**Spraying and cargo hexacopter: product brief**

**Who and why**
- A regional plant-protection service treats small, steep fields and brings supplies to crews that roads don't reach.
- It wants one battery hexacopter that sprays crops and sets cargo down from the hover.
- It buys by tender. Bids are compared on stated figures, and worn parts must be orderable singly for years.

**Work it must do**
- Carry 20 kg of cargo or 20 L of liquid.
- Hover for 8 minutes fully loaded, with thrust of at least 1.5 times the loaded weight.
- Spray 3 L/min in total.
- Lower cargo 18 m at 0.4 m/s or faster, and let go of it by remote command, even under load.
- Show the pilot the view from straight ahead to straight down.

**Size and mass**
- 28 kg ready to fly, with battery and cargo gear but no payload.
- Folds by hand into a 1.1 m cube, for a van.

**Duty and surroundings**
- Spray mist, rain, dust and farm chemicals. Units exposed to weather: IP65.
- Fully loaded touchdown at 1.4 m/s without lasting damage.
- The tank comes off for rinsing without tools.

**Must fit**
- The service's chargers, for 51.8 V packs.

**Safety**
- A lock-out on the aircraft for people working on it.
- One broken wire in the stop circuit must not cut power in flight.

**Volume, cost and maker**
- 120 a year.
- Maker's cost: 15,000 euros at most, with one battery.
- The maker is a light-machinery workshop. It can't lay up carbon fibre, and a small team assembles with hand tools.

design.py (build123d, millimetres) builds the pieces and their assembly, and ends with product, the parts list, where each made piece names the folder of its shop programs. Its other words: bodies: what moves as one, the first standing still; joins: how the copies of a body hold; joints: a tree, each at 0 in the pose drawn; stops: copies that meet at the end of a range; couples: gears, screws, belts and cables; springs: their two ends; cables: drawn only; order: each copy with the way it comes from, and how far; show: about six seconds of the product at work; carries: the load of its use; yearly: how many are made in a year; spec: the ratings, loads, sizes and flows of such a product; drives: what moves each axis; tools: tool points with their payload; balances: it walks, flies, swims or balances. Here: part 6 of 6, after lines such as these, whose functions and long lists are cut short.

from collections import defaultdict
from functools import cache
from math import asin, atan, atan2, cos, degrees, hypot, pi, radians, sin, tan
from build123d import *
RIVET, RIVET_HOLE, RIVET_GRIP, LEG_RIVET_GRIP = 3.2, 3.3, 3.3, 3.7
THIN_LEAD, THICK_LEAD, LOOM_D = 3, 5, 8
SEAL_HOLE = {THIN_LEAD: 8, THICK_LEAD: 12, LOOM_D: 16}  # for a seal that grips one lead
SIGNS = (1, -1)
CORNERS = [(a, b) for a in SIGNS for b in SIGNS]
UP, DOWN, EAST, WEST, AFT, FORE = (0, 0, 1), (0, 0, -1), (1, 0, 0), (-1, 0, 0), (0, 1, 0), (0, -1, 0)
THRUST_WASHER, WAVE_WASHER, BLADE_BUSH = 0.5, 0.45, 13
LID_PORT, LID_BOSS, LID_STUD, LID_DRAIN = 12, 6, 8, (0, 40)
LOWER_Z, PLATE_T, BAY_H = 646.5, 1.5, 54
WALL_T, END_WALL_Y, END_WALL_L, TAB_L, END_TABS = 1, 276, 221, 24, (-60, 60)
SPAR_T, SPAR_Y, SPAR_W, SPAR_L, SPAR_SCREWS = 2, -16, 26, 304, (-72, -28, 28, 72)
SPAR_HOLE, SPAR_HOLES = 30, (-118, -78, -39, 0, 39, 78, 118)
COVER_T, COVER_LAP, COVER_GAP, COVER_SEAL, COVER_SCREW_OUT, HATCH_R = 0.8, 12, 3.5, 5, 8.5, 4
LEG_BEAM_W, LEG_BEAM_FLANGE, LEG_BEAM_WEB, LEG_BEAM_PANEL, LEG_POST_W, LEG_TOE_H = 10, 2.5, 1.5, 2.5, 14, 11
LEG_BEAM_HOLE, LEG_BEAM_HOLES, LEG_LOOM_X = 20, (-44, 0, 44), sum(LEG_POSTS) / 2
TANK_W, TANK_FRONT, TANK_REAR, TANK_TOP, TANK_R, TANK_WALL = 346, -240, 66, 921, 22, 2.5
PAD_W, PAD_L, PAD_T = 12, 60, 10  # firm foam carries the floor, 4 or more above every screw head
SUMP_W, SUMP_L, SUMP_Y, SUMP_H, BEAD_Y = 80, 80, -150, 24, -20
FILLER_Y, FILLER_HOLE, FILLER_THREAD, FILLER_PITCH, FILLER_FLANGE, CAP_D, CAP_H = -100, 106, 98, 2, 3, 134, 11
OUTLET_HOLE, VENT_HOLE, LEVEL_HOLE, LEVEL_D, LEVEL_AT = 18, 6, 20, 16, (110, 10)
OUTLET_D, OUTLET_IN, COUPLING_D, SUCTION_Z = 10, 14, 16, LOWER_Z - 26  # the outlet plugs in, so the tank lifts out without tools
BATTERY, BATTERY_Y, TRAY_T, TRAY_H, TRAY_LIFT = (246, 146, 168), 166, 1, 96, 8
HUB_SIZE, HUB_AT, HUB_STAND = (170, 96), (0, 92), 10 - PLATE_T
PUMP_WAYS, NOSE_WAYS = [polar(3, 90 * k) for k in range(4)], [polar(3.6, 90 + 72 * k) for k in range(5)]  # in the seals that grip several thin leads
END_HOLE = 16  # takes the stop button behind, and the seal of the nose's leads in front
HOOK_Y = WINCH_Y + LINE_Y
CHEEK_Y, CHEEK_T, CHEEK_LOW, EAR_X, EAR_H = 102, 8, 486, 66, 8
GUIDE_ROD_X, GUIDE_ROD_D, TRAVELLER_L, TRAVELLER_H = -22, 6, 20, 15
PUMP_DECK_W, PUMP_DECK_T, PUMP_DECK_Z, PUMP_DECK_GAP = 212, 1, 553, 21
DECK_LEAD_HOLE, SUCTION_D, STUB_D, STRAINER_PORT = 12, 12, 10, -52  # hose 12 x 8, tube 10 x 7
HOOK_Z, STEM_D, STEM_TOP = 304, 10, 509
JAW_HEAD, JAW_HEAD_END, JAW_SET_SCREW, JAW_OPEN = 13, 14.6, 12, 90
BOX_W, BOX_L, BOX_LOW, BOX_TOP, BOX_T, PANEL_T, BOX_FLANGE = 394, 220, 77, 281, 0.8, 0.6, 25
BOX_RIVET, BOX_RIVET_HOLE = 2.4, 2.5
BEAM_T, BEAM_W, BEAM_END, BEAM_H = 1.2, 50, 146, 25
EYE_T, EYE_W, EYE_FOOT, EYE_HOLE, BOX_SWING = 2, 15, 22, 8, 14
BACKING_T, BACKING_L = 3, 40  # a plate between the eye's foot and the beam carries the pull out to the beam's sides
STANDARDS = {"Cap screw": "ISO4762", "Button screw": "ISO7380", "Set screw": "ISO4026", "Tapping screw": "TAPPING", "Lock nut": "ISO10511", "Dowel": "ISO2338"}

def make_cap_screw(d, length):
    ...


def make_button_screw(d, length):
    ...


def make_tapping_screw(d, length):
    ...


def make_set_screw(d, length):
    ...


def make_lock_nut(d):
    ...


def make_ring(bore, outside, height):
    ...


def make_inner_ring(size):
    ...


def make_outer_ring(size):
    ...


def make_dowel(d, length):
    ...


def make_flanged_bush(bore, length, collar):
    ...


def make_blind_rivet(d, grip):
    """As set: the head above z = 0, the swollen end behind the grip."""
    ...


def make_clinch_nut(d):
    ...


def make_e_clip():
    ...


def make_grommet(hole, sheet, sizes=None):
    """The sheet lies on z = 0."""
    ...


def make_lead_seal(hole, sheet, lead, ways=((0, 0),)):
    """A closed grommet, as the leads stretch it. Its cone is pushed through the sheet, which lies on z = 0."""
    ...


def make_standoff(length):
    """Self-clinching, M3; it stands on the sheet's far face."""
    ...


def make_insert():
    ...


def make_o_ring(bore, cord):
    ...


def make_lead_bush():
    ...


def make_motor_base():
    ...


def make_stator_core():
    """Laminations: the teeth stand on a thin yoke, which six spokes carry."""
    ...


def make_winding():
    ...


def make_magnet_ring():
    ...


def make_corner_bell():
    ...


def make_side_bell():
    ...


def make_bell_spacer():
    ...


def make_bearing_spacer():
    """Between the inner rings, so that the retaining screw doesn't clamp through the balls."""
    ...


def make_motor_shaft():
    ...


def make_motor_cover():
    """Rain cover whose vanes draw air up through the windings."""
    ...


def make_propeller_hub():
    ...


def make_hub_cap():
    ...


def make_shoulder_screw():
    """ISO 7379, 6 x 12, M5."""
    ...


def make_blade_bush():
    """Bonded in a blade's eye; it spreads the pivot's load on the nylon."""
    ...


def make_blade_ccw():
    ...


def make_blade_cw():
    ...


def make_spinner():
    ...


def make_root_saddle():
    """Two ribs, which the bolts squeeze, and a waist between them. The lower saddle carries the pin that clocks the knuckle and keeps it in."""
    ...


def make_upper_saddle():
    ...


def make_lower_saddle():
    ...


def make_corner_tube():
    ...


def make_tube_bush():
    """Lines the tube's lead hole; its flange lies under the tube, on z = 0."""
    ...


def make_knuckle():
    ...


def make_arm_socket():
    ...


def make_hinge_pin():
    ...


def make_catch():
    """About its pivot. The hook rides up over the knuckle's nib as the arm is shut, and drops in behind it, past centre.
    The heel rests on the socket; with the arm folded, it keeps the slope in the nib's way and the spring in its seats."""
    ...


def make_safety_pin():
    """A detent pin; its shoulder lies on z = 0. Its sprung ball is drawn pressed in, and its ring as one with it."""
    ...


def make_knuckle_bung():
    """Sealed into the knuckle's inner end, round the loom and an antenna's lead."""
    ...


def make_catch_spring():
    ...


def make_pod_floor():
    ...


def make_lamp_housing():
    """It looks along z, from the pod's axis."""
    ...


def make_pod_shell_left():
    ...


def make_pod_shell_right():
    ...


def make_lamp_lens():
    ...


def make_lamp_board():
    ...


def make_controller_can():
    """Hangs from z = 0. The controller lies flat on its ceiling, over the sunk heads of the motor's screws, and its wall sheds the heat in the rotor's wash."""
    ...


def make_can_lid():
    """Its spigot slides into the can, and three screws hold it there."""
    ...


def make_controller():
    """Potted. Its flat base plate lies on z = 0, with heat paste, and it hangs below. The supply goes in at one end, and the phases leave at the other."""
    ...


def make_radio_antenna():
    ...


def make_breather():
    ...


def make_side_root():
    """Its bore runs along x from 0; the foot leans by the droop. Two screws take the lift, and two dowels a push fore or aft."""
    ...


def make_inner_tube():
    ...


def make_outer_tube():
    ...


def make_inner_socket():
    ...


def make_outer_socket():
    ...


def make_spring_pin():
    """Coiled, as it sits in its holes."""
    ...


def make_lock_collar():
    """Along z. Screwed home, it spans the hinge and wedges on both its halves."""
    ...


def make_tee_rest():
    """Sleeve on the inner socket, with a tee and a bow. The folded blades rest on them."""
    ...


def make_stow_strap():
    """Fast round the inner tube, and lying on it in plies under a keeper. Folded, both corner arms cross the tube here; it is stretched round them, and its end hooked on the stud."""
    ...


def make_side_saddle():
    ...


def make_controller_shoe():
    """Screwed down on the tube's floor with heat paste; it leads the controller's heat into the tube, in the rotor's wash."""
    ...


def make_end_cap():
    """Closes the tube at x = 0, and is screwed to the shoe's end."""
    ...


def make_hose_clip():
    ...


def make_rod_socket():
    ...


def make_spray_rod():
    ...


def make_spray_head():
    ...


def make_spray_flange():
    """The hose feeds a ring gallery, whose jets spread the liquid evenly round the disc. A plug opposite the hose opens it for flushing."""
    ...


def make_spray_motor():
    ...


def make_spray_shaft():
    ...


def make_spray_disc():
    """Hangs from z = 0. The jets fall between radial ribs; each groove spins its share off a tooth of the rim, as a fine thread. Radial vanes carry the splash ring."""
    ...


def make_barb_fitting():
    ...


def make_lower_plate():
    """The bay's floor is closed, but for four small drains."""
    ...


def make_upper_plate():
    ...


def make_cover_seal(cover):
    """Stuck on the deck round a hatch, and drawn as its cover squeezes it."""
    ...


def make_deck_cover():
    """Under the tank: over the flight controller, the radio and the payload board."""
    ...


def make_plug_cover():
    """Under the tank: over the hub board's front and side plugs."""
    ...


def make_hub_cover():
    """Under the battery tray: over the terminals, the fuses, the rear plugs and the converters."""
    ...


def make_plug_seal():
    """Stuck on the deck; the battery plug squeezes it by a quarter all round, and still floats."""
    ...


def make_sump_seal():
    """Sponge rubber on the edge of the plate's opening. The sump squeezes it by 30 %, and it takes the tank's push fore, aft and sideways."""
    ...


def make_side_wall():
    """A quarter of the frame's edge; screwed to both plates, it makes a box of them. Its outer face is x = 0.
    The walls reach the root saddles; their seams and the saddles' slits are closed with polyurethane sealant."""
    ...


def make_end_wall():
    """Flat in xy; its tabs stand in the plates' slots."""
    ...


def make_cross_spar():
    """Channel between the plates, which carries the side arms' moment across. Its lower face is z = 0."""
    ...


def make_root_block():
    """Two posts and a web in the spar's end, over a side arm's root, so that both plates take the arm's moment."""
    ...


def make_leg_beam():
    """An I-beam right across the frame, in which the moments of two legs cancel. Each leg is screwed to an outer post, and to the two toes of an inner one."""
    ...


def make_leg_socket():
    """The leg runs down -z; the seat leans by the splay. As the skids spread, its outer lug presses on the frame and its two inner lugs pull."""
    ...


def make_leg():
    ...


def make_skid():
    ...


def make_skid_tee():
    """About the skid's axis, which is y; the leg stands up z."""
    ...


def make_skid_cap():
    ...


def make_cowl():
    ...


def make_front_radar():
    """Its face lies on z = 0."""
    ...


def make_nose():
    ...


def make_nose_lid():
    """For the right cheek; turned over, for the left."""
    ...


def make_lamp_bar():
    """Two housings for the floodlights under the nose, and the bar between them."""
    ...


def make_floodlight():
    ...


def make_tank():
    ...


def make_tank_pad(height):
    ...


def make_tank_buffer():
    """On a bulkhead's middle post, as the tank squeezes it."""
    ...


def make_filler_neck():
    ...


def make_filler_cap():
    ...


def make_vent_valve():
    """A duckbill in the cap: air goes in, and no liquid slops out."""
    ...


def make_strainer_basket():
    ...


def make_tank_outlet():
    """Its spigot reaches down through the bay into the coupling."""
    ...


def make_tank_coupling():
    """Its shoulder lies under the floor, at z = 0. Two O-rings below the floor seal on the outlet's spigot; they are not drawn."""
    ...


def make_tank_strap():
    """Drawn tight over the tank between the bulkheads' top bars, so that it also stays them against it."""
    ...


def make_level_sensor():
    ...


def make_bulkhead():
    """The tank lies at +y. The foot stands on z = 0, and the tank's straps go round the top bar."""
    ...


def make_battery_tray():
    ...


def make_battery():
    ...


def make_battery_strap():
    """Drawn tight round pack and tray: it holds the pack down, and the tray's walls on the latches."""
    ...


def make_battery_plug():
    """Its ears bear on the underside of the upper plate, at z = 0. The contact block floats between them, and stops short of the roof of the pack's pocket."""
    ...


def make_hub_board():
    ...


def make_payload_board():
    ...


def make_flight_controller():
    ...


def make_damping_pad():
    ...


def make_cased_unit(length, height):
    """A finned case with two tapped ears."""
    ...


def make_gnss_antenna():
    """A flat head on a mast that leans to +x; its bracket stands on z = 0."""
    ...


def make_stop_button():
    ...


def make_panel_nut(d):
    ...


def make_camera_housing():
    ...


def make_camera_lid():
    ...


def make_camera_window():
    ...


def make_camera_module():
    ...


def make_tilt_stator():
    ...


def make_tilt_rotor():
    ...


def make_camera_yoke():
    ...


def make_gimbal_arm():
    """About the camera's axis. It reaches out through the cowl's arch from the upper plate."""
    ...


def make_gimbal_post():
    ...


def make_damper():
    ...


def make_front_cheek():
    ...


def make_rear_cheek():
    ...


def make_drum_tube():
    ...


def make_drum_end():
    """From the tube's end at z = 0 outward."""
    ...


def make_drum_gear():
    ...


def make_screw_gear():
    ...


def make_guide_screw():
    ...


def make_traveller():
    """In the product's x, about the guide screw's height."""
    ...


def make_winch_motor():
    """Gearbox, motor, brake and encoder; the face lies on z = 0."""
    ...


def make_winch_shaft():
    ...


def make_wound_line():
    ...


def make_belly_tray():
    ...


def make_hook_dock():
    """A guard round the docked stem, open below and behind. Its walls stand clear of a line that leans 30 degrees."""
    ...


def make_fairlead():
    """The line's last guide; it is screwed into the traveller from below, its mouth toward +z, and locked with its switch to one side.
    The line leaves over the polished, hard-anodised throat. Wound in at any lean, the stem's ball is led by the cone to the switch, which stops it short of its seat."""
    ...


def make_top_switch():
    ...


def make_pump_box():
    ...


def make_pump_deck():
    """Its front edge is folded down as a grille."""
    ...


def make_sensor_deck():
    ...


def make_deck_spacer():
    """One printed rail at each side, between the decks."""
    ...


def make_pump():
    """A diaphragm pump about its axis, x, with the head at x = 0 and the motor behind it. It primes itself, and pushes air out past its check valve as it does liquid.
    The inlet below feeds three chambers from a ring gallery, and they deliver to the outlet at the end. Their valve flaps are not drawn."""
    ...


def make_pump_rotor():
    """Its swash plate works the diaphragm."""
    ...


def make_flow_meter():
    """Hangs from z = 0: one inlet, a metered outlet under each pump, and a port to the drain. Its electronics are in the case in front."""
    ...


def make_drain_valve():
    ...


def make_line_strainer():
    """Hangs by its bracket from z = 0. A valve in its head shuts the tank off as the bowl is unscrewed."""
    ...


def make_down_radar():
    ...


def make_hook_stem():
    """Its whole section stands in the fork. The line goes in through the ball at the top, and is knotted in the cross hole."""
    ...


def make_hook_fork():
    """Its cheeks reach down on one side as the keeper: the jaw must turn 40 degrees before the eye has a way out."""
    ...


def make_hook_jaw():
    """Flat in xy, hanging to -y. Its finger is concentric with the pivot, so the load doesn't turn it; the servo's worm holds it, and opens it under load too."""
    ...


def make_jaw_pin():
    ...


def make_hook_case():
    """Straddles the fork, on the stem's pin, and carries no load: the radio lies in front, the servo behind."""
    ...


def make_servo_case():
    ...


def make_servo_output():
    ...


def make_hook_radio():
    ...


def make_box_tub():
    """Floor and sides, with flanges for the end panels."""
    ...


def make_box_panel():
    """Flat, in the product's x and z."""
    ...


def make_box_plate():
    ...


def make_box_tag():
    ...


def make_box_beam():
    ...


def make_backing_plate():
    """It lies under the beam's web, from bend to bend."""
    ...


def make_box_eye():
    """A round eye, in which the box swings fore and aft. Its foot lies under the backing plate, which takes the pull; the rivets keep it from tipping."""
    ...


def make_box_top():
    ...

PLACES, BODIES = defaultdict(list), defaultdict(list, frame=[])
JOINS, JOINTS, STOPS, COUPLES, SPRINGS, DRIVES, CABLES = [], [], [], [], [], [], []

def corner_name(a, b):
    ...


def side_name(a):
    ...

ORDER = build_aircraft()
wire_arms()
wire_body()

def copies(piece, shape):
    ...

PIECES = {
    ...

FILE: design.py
    **{f"{kind} {size}": {"bought": f"{STANDARDS[kind]} {size}", "material": "stainless steel A2", "finish": "stainless steel"}
       for kind, _, size in (name.rpartition(" ") for name in PLACES) if kind in STANDARDS},
}

if __name__ == "__main__":
    assembly = Compound(children=[
        *copies("Motor base", make_motor_base()),  # Motor base
        *copies("Corner bell", make_corner_bell()),  # Corner bell
        *copies("Side bell", make_side_bell()),  # Side bell
        *copies("Motor shaft", make_motor_shaft()),  # Motor shaft
        *copies("Bell spacer", make_bell_spacer()),  # Bell spacer
        *copies("Bearing spacer", make_bearing_spacer()),  # Bearing spacer
        *copies("Motor cover", make_motor_cover()),  # Motor cover
        *copies("Stator core", make_stator_core()),  # Stator core
        *copies("Stator winding", make_winding()),  # Stator winding
        *copies("Magnet ring", make_magnet_ring()),  # Magnet ring
        *copies("Bearing 6901 outer", make_outer_ring("6901")),  # Bearing 6901 outer
        *copies("Bearing 6901 inner", make_inner_ring("6901")),  # Bearing 6901 inner
        *copies("Lead bush", make_lead_bush()),  # Lead bush
        *copies("Retaining washer", make_ring(5.3, 15, 1)),  # Retaining washer
        *copies("Propeller hub", make_propeller_hub()),  # Propeller hub
        *copies("Hub cap", make_hub_cap()),  # Hub cap
        *copies("Spinner", make_spinner()),  # Spinner
        *copies("Blade CCW", make_blade_ccw()),  # Blade CCW
        *copies("Blade CW", make_blade_cw()),  # Blade CW
        *copies("Blade bush", make_blade_bush()),  # Blade bush
        *copies("Shoulder screw", make_shoulder_screw()),  # Shoulder screw
        *copies("Thrust washer", make_ring(6.4, 12, THRUST_WASHER)),  # Thrust washer
        *copies("Wave spring", make_ring(6.4, 12, WAVE_WASHER)),  # Wave spring
        *copies("Motor controller", make_controller()),  # Motor controller
        *copies("Root saddle", make_root_saddle()),  # Root saddle
        *copies("Knuckle", make_knuckle()),  # Knuckle
        *copies("Arm socket", make_arm_socket()),  # Arm socket
        *copies("Hinge pin", make_hinge_pin()),  # Hinge pin
        *copies("Catch", make_catch()),  # Catch
        *copies("Catch spring", make_catch_spring()),  # Catch spring
        *copies("Safety pin", make_safety_pin()),  # Safety pin
        *copies("Knuckle bung", make_knuckle_bung()),  # Knuckle bung
        *copies("Hinge bush", make_flanged_bush(8, 7.5, 15)),  # Hinge bush
        *copies("Corner tube", make_corner_tube()),  # Corner tube
        *copies("Tube bush", make_tube_bush()),  # Tube bush
        *copies("Upper saddle", make_upper_saddle()),  # Upper saddle
        *copies("Lower saddle", make_lower_saddle()),  # Lower saddle
        *copies("Pod floor", make_pod_floor()),  # Pod floor
        *copies("Pod shell left", make_pod_shell_left()),  # Pod shell left
        *copies("Pod shell right", make_pod_shell_right()),  # Pod shell right
        *copies("Lamp housing", make_lamp_housing()),  # Lamp housing
        *copies("Lamp board", make_lamp_board()),  # Lamp board
        *copies("Lamp lens", make_lamp_lens()),  # Lamp lens
        *copies("Controller can", make_controller_can()),  # Controller can
        *copies("Can lid", make_can_lid()),  # Can lid
        *copies("Port nut", make_panel_nut(LID_PORT)),  # Port nut
        *copies("Radio antenna", make_radio_antenna()),  # Radio antenna
        *copies("Breather", make_breather()),  # Breather
        *copies("Side root", make_side_root()),  # Side root
        *copies("Inner tube", make_inner_tube()),  # Inner tube
        *copies("Outer tube", make_outer_tube()),  # Outer tube
        *copies("Inner socket", make_inner_socket()),  # Inner socket
        *copies("Outer socket", make_outer_socket()),  # Outer socket
        *copies("Lock collar", make_lock_collar()),  # Lock collar
        *copies("Tee rest", make_tee_rest()),  # Tee rest
        *copies("Spring pin", make_spring_pin()),  # Spring pin
        *copies("Stow strap", make_stow_strap()),  # Stow strap
        *copies("Side saddle", make_side_saddle()),  # Side saddle
        *copies("Controller shoe", make_controller_shoe()),  # Controller shoe
        *copies("End cap", make_end_cap()),  # End cap
        *copies("Hose clip", make_hose_clip()),  # Hose clip
        *copies("Rod socket", make_rod_socket()),  # Rod socket
        *copies("Spray rod", make_spray_rod()),  # Spray rod
        *copies("Spray head", make_spray_head()),  # Spray head
        *copies("Spray flange", make_spray_flange()),  # Spray flange
        *copies("Spray disc", make_spray_disc()),  # Spray disc
        *copies("Spray motor", make_spray_motor()),  # Spray motor
        *copies("Spray motor shaft", make_spray_shaft()),  # Spray motor shaft
        *copies("Hose barb", make_barb_fitting()),  # Hose barb
        *copies("Lower plate", make_lower_plate()),  # Lower plate
        *copies("Upper plate", make_upper_plate()),  # Upper plate
        *copies("Deck cover", make_deck_cover()),  # Deck cover
        *copies("Plug cover", make_plug_cover()),  # Plug cover
        *copies("Hub cover", make_hub_cover()),  # Hub cover
        *copies("Deck cover seal", make_cover_seal("Deck cover")),  # Deck cover seal
        *copies("Plug cover seal", make_cover_seal("Plug cover")),  # Plug cover seal
        *copies("Hub cover seal", make_cover_seal("Hub cover")),  # Hub cover seal
        *copies("Cover standoff", make_standoff(PLATE_T + COVER_GAP)),  # Cover standoff
        *copies("Plug seal", make_plug_seal()),  # Plug seal
        *copies("Sump seal", make_sump_seal()),  # Sump seal
        *copies("Side wall", make_side_wall()),  # Side wall
        *copies("End wall", make_end_wall()),  # End wall
        *copies("Cross spar", make_cross_spar()),  # Cross spar
        *copies("Root block", make_root_block()),  # Root block
        *copies("Leg beam", make_leg_beam()),  # Leg beam
        *copies("Leg socket", make_leg_socket()),  # Leg socket
        *copies("Leg", make_leg()),  # Leg
        *copies("Skid", make_skid()),  # Skid
        *copies("Skid tee", make_skid_tee()),  # Skid tee
        *copies("Skid cap", make_skid_cap()),  # Skid cap
        *copies("Cowl", make_cowl()),  # Cowl
        *copies("Nose", make_nose()),  # Nose
        *copies("Nose lid", make_nose_lid()),  # Nose lid
        *copies("Lamp bar", make_lamp_bar()),  # Lamp bar
        *copies("Tank", make_tank()),  # Tank
        *copies("Filler neck", make_filler_neck()),  # Filler neck
        *copies("Filler cap", make_filler_cap()),  # Filler cap
        *copies("Tank outlet", make_tank_outlet()),  # Tank outlet
        *copies("Cap seal", make_o_ring(102, 3)),  # Cap seal
        *copies("Strainer basket", make_strainer_basket()),  # Strainer basket
        *copies("Tank pad", make_tank_pad(PAD_T)),  # Tank pad
        *copies("Cover pad", make_tank_pad(PAD_T - COVER_GAP - COVER_T)),  # Cover pad
        *copies("Tank strap", make_tank_strap()),  # Tank strap
        *copies("Tank buffer", make_tank_buffer()),  # Tank buffer
        *copies("Sensor grommet", make_grommet(LEVEL_HOLE, TANK_WALL, (0.97 * LEVEL_D, 24, 2))),  # Sensor grommet
        *copies("Vent valve", make_vent_valve()),  # Vent valve
        *copies("Tank coupling", make_tank_coupling()),  # Tank coupling
        *copies("Coupling nut", make_panel_nut(COUPLING_D)),  # Coupling nut
        *copies("Large grommet", make_grommet(LEG_BEAM_HOLE, LEG_BEAM_WEB)),  # Large grommet
        *copies("Loom grommet", make_grommet(LEG_BEAM_HOLE, LEG_BEAM_PANEL)),  # Loom grommet
        *copies("Lead seal 3", make_lead_seal(SEAL_HOLE[THIN_LEAD], PLATE_T, THIN_LEAD)),  # Lead seal 3
        *copies("Lead seal 5", make_lead_seal(SEAL_HOLE[THICK_LEAD], PLATE_T, THICK_LEAD)),  # Lead seal 5
        *copies("Lead seal 8", make_lead_seal(SEAL_HOLE[LOOM_D], PLATE_T, LOOM_D)),  # Lead seal 8
        *copies("Pump lead seal", make_lead_seal(END_HOLE, PLATE_T, THIN_LEAD, PUMP_WAYS)),  # Pump lead seal
        *copies("Nose lead seal", make_lead_seal(END_HOLE, WALL_T, THIN_LEAD, NOSE_WAYS)),  # Nose lead seal
        *copies("Spar grommet", make_grommet(SPAR_HOLE, SPAR_T)),  # Spar grommet
        *copies("Deck grommet", make_grommet(DECK_LEAD_HOLE, PUMP_DECK_T)),  # Deck grommet
        *copies("Level sensor", make_level_sensor()),  # Level sensor
        *copies("Bulkhead", make_bulkhead()),  # Bulkhead
        *copies("Battery tray", make_battery_tray()),  # Battery tray
        *copies("Tray spacer", make_ring(4.3, 10, TRAY_LIFT)),  # Tray spacer
        *copies("Battery", make_battery()),  # Battery
        *copies("Battery strap", make_battery_strap()),  # Battery strap
        *copies("Battery plug", make_battery_plug()),  # Battery plug
        *copies("Hub board", make_hub_board()),  # Hub board
        *copies("Payload board", make_payload_board()),  # Payload board
        *copies("Standoff", make_standoff(PLATE_T + HUB_STAND)),  # Standoff
        *copies("Flight controller", make_flight_controller()),  # Flight controller
        *copies("Damping pad", make_damping_pad()),  # Damping pad
        *copies("Radio", make_cased_unit(56, 16)),  # Radio
        *copies("Converter", make_cased_unit(40, 18)),  # Converter
        *copies("Avionics converter", make_cased_unit(24, 16)),  # Avionics converter
        *copies("GNSS antenna", make_gnss_antenna()),  # GNSS antenna
        *copies("Front radar", make_front_radar()),  # Front radar
        *copies("Down radar", make_down_radar()),  # Down radar
        *copies("Floodlight", make_floodlight()),  # Floodlight
        *copies("Stop button", make_stop_button()),  # Stop button
        *copies("Button nut", make_panel_nut(END_HOLE)),  # Button nut
        *copies("Camera housing", make_camera_housing()),  # Camera housing
        *copies("Camera lid", make_camera_lid()),  # Camera lid
        *copies("Camera window", make_camera_window()),  # Camera window
        *copies("Camera yoke", make_camera_yoke()),  # Camera yoke
        *copies("Gimbal arm", make_gimbal_arm()),  # Gimbal arm
        *copies("Gimbal post", make_gimbal_post()),  # Gimbal post
        *copies("Camera module", make_camera_module()),  # Camera module
        *copies("Tilt stator", make_tilt_stator()),  # Tilt stator
        *copies("Tilt rotor", make_tilt_rotor()),  # Tilt rotor
        *copies("Bearing 625 outer", make_outer_ring("625")),  # Bearing 625 outer
        *copies("Bearing 625 inner", make_inner_ring("625")),  # Bearing 625 inner
        *copies("Damper", make_damper()),  # Damper
        *copies("Pump box", make_pump_box()),  # Pump box
        *copies("Pump deck", make_pump_deck()),  # Pump deck
        *copies("Sensor deck", make_sensor_deck()),  # Sensor deck
        *copies("Deck spacer", make_deck_spacer()),  # Deck spacer
        *copies("Pump", make_pump()),  # Pump
        *copies("Pump rotor", make_pump_rotor()),  # Pump rotor
        *copies("Flow meter", make_flow_meter()),  # Flow meter
        *copies("Drain valve", make_drain_valve()),  # Drain valve
        *copies("Line strainer", make_line_strainer()),  # Line strainer
        *copies("Front cheek", make_front_cheek()),  # Front cheek
        *copies("Rear cheek", make_rear_cheek()),  # Rear cheek
        *copies("Drum tube", make_drum_tube()),  # Drum tube
        *copies("Drum end", make_drum_end()),  # Drum end
        *copies("Drum gear", make_drum_gear()),  # Drum gear
        *copies("Screw gear", make_screw_gear()),  # Screw gear
        *copies("Guide screw", make_guide_screw()),  # Guide screw
        *copies("Traveller", make_traveller()),  # Traveller

        *copies("Guide rod", make_dowel(GUIDE_ROD_D, 2 * (CHEEK_Y + CHEEK_T))),  # Guide rod
        *copies("Guide bush", make_flanged_bush(6, 8, 12)),  # Guide bush
        *copies("Bearing 6802 outer", make_outer_ring("6802")),  # Bearing 6802 outer
        *copies("Bearing 6802 inner", make_inner_ring("6802")),  # Bearing 6802 inner
        *copies("Winch motor", make_winch_motor()),  # Winch motor
        *copies("Winch motor shaft", make_winch_shaft()),  # Winch motor shaft
        *copies("Wound line", make_wound_line()),  # Wound line
        *copies("Belly tray", make_belly_tray()),  # Belly tray
        *copies("Hook dock", make_hook_dock()),  # Hook dock
        *copies("Fairlead", make_fairlead()),  # Fairlead
        *copies("Top switch", make_top_switch()),  # Top switch
        *copies("Hook stem", make_hook_stem()),  # Hook stem
        *copies("Hook fork", make_hook_fork()),  # Hook fork
        *copies("Hook jaw", make_hook_jaw()),  # Hook jaw
        *copies("Jaw pin", make_jaw_pin()),  # Jaw pin
        *copies("Hook case", make_hook_case()),  # Hook case
        *copies("Servo case", make_servo_case()),  # Servo case
        *copies("Servo output", make_servo_output()),  # Servo output
        *copies("Hook radio", make_hook_radio()),  # Hook radio
        *copies("Box tub", make_box_tub()),  # Box tub
        *copies("Box panel", make_box_panel()),  # Box panel
        *copies("Box plate", make_box_plate()),  # Box plate
        *copies("Box beam", make_box_beam()),  # Box beam
        *copies("Backing plate", make_backing_plate()),  # Backing plate
        *copies("Box eye", make_box_eye()),  # Box eye
        *copies("Box top", make_box_top()),  # Box top
        *copies("Box tag", make_box_tag()),  # Box tag
        *copies("Rivet 3.2", make_blind_rivet(RIVET, RIVET_GRIP)),  # Rivet 3.2
        *copies("Rivet 3.2x8", make_blind_rivet(RIVET, LEG_RIVET_GRIP)),  # Rivet 3.2x8
        *copies("Rivet 3.2x10", make_blind_rivet(RIVET, BEAM_T + BACKING_T + EYE_T)),  # Rivet 3.2x10
        *copies("Rivet 2.4x4", make_blind_rivet(BOX_RIVET, PANEL_T + BEAM_T)),  # Rivet 2.4x4
        *copies("Rivet 2.4x6", make_blind_rivet(BOX_RIVET, 2 * PANEL_T + BEAM_T)),  # Rivet 2.4x6
        *copies("Clinch nut M3", make_clinch_nut(3)),  # Clinch nut M3
        *copies("Clinch nut M4", make_clinch_nut(4)),  # Clinch nut M4
        *copies("Insert M3", make_insert()),  # Insert M3
        *copies("E-clip", make_e_clip()),  # E-clip
        *copies("Cap screw M2x6", make_cap_screw(2, 6)),  # Cap screw M2x6
        *copies("Cap screw M2x8", make_cap_screw(2, 8)),  # Cap screw M2x8
        *copies("Cap screw M3x8", make_cap_screw(3, 8)),  # Cap screw M3x8
        *copies("Cap screw M3x12", make_cap_screw(3, 12)),  # Cap screw M3x12
        *copies("Cap screw M4x60", make_cap_screw(4, 60)),  # Cap screw M4x60
        *copies("Cap screw M4x90", make_cap_screw(4, 90)),  # Cap screw M4x90
        *copies("Cap screw M5x20", make_cap_screw(5, 20)),  # Cap screw M5x20
        *copies("Cap screw M5x65", make_cap_screw(5, 65)),  # Cap screw M5x65
        *copies("Button screw M3x5", make_button_screw(3, 5)),  # Button screw M3x5
        *copies("Button screw M3x6", make_button_screw(3, 6)),  # Button screw M3x6
        *copies("Button screw M3x8", make_button_screw(3, 8)),  # Button screw M3x8
        *copies("Button screw M3x10", make_button_screw(3, 10)),  # Button screw M3x10
        *copies("Button screw M4x6", make_button_screw(4, 6)),  # Button screw M4x6
        *copies("Button screw M4x8", make_button_screw(4, 8)),  # Button screw M4x8
        *copies("Button screw M4x12", make_button_screw(4, 12)),  # Button screw M4x12
        *copies("Button screw M4x14", make_button_screw(4, 14)),  # Button screw M4x14
        *copies("Button screw M4x30", make_button_screw(4, 30)),  # Button screw M4x30
        *copies("Button screw M5x10", make_button_screw(5, 10)),  # Button screw M5x10
        *copies("Button screw M6x70", make_button_screw(6, 70)),  # Button screw M6x70
        *copies("Set screw M3x4", make_set_screw(3, 4)),  # Set screw M3x4
        *copies("Set screw M5x6", make_set_screw(5, 6)),  # Set screw M5x6
        *copies("Tapping screw 2.2x6.5", make_tapping_screw(2.2, 6.5)),  # Tapping screw 2.2x6.5
        *copies("Tapping screw 2.2x9.5", make_tapping_screw(2.2, 9.5)),  # Tapping screw 2.2x9.5
        *copies("Tapping screw 2.9x9.5", make_tapping_screw(2.9, 9.5)),  # Tapping screw 2.9x9.5
        *copies("Tapping screw 2.9x13", make_tapping_screw(2.9, 13)),  # Tapping screw 2.9x13
        *copies("Tapping screw 2.9x32", make_tapping_screw(2.9, 32)),  # Tapping screw 2.9x32
        *copies("Lock nut M4", make_lock_nut(4)),  # Lock nut M4
        *copies("Lock nut M5", make_lock_nut(5)),  # Lock nut M5
        *copies("Dowel 3x20", make_dowel(3, 20)),  # Dowel 3x20
        *copies("Dowel 4x10", make_dowel(4, 10)),  # Dowel 4x10
        *copies("Dowel 4x20", make_dowel(4, 20)),  # Dowel 4x20
        *copies("Dowel 5x10", make_dowel(5, 10)),  # Dowel 5x10
        *copies("Dowel 5x12", make_dowel(5, 12)),  # Dowel 5x12
    ])

ROTORS = {f"{corner_name(a, b)} rotor": a for a, b in CORNERS} | {f"{side_name(a)} rotor": -a for a in SIGNS}


def running(turns, *others):
    """Every rotor turned on, each its own way, and the other joints that are named."""
    return {rotor: hand * 360 * turns for rotor, hand in ROTORS.items()} | {joint: 720 * turns for joint in others}


product = {
    "name": "Spraying and cargo hexacopter",
    "yearly": 120,
    "pieces": PIECES,
    "bodies": dict(BODIES),
    "joins": JOINS,
    "joints": JOINTS,
    "stops": STOPS,
    "couples": COUPLES,
    "springs": SPRINGS,
    "drives": DRIVES,
    "tools": [{"on": "Hook jaw-1", "at": [0, HOOK_Y, HOOK_Z], "payload_kg": 20}],  # the finger is concentric, so the load's line runs through the pivot
    "carries": [{"on": ["Box tub-1"], "newtons": 200}],
    "balances": True,
    # Supply: 51.8 V from the battery (its own fuse and breaker; 110 to 135 A in hover, 290 A for seconds), by its plug and four 10 AWG leads a pole to eight 85 A terminals on the hub board (190 A continuous).
    #   Six looms (12 AWG pair and the rotors' own CAN bus) run to the 80 A controllers; each feeds its rotor by three 12 AWG leads, and a pod lamp or a spray motor from its 12 V channel.
    #   The hub board also feeds, fused, the winch motor (10 A; driver, encoder and brake are in it), the payload board (5 A) and both converters.
    #   The payload board has a fused plug for each pump (driver in the pump), and switches the drain valve and the floodlights.
    # 12 V, 3 A from the avionics converter, with the other converter behind a diode as its reserve: flight controller, and by its current-limited ports radio, front radar, camera, tilt motor (driver in it).
    # 12 V, 10 A from the converter, each branch with its own fuse: payload board (floodlights, drain valve, flow meter), terrain radar, top switch. These, the winch and the battery share the second CAN bus.
    # 5 V and 3.3 V from the flight controller: level sensor and GNSS antennas. 7.4 V from the hook radio's own battery: the jaw's servo.
    # Stop: the battery's breaker has two hold loops, each with its own contact in the stop button, its own leads and its own plugs on the hub board. On the ground it opens when either is open;
    #   from lift-off to touchdown the flight controller inhibits both by a CAN message that it keeps renewing, and reports a loop that opens. The breaker cuts every drive; the winch's brake then closes.
    #   Turning rotors are stopped from the pilot's handset, which opens the same breaker by radio and CAN. The button is the lock-out for work on the aircraft, with the rotors still.
    "cables": CABLES,
    "order": ORDER,
    "show": [
        {"move": running(2) | {"camera tilt": -45}, "seconds": 1.5},
        {"move": running(5, "left disc", "right disc", "left pump", "right pump") | {"camera tilt": -90}, "seconds": 2, "steady": True},
        {"move": running(7) | {"winch": 150}, "seconds": 1.5, "steady": True},
        {"move": running(8) | {"jaw": JAW_OPEN, "camera tilt": 0}, "seconds": 1},
    ],
    "spec": {
        "grams": 28000,
        "volts": 51.8,
        "ip": 65,  # of the units in the weather; the bay between the plates has gasketed hatches, sealed leads and seams, and drains below. Its boards are varnished, lugs potted and plugs greased
        "flows": [{"of": "water", "bar": 0, "in": [0, FILLER_Y, TANK_TOP - 5], "out": [0, SUMP_Y, LOWER_Z - OUTLET_IN + 2], "bore": 5}],
        "loads": [{"on": f"Propeller hub-{n}", "newtons": 150, "way": list(UP)} for n in (1, 4)],  # full thrust, on a side arm and a corner arm
    },
}
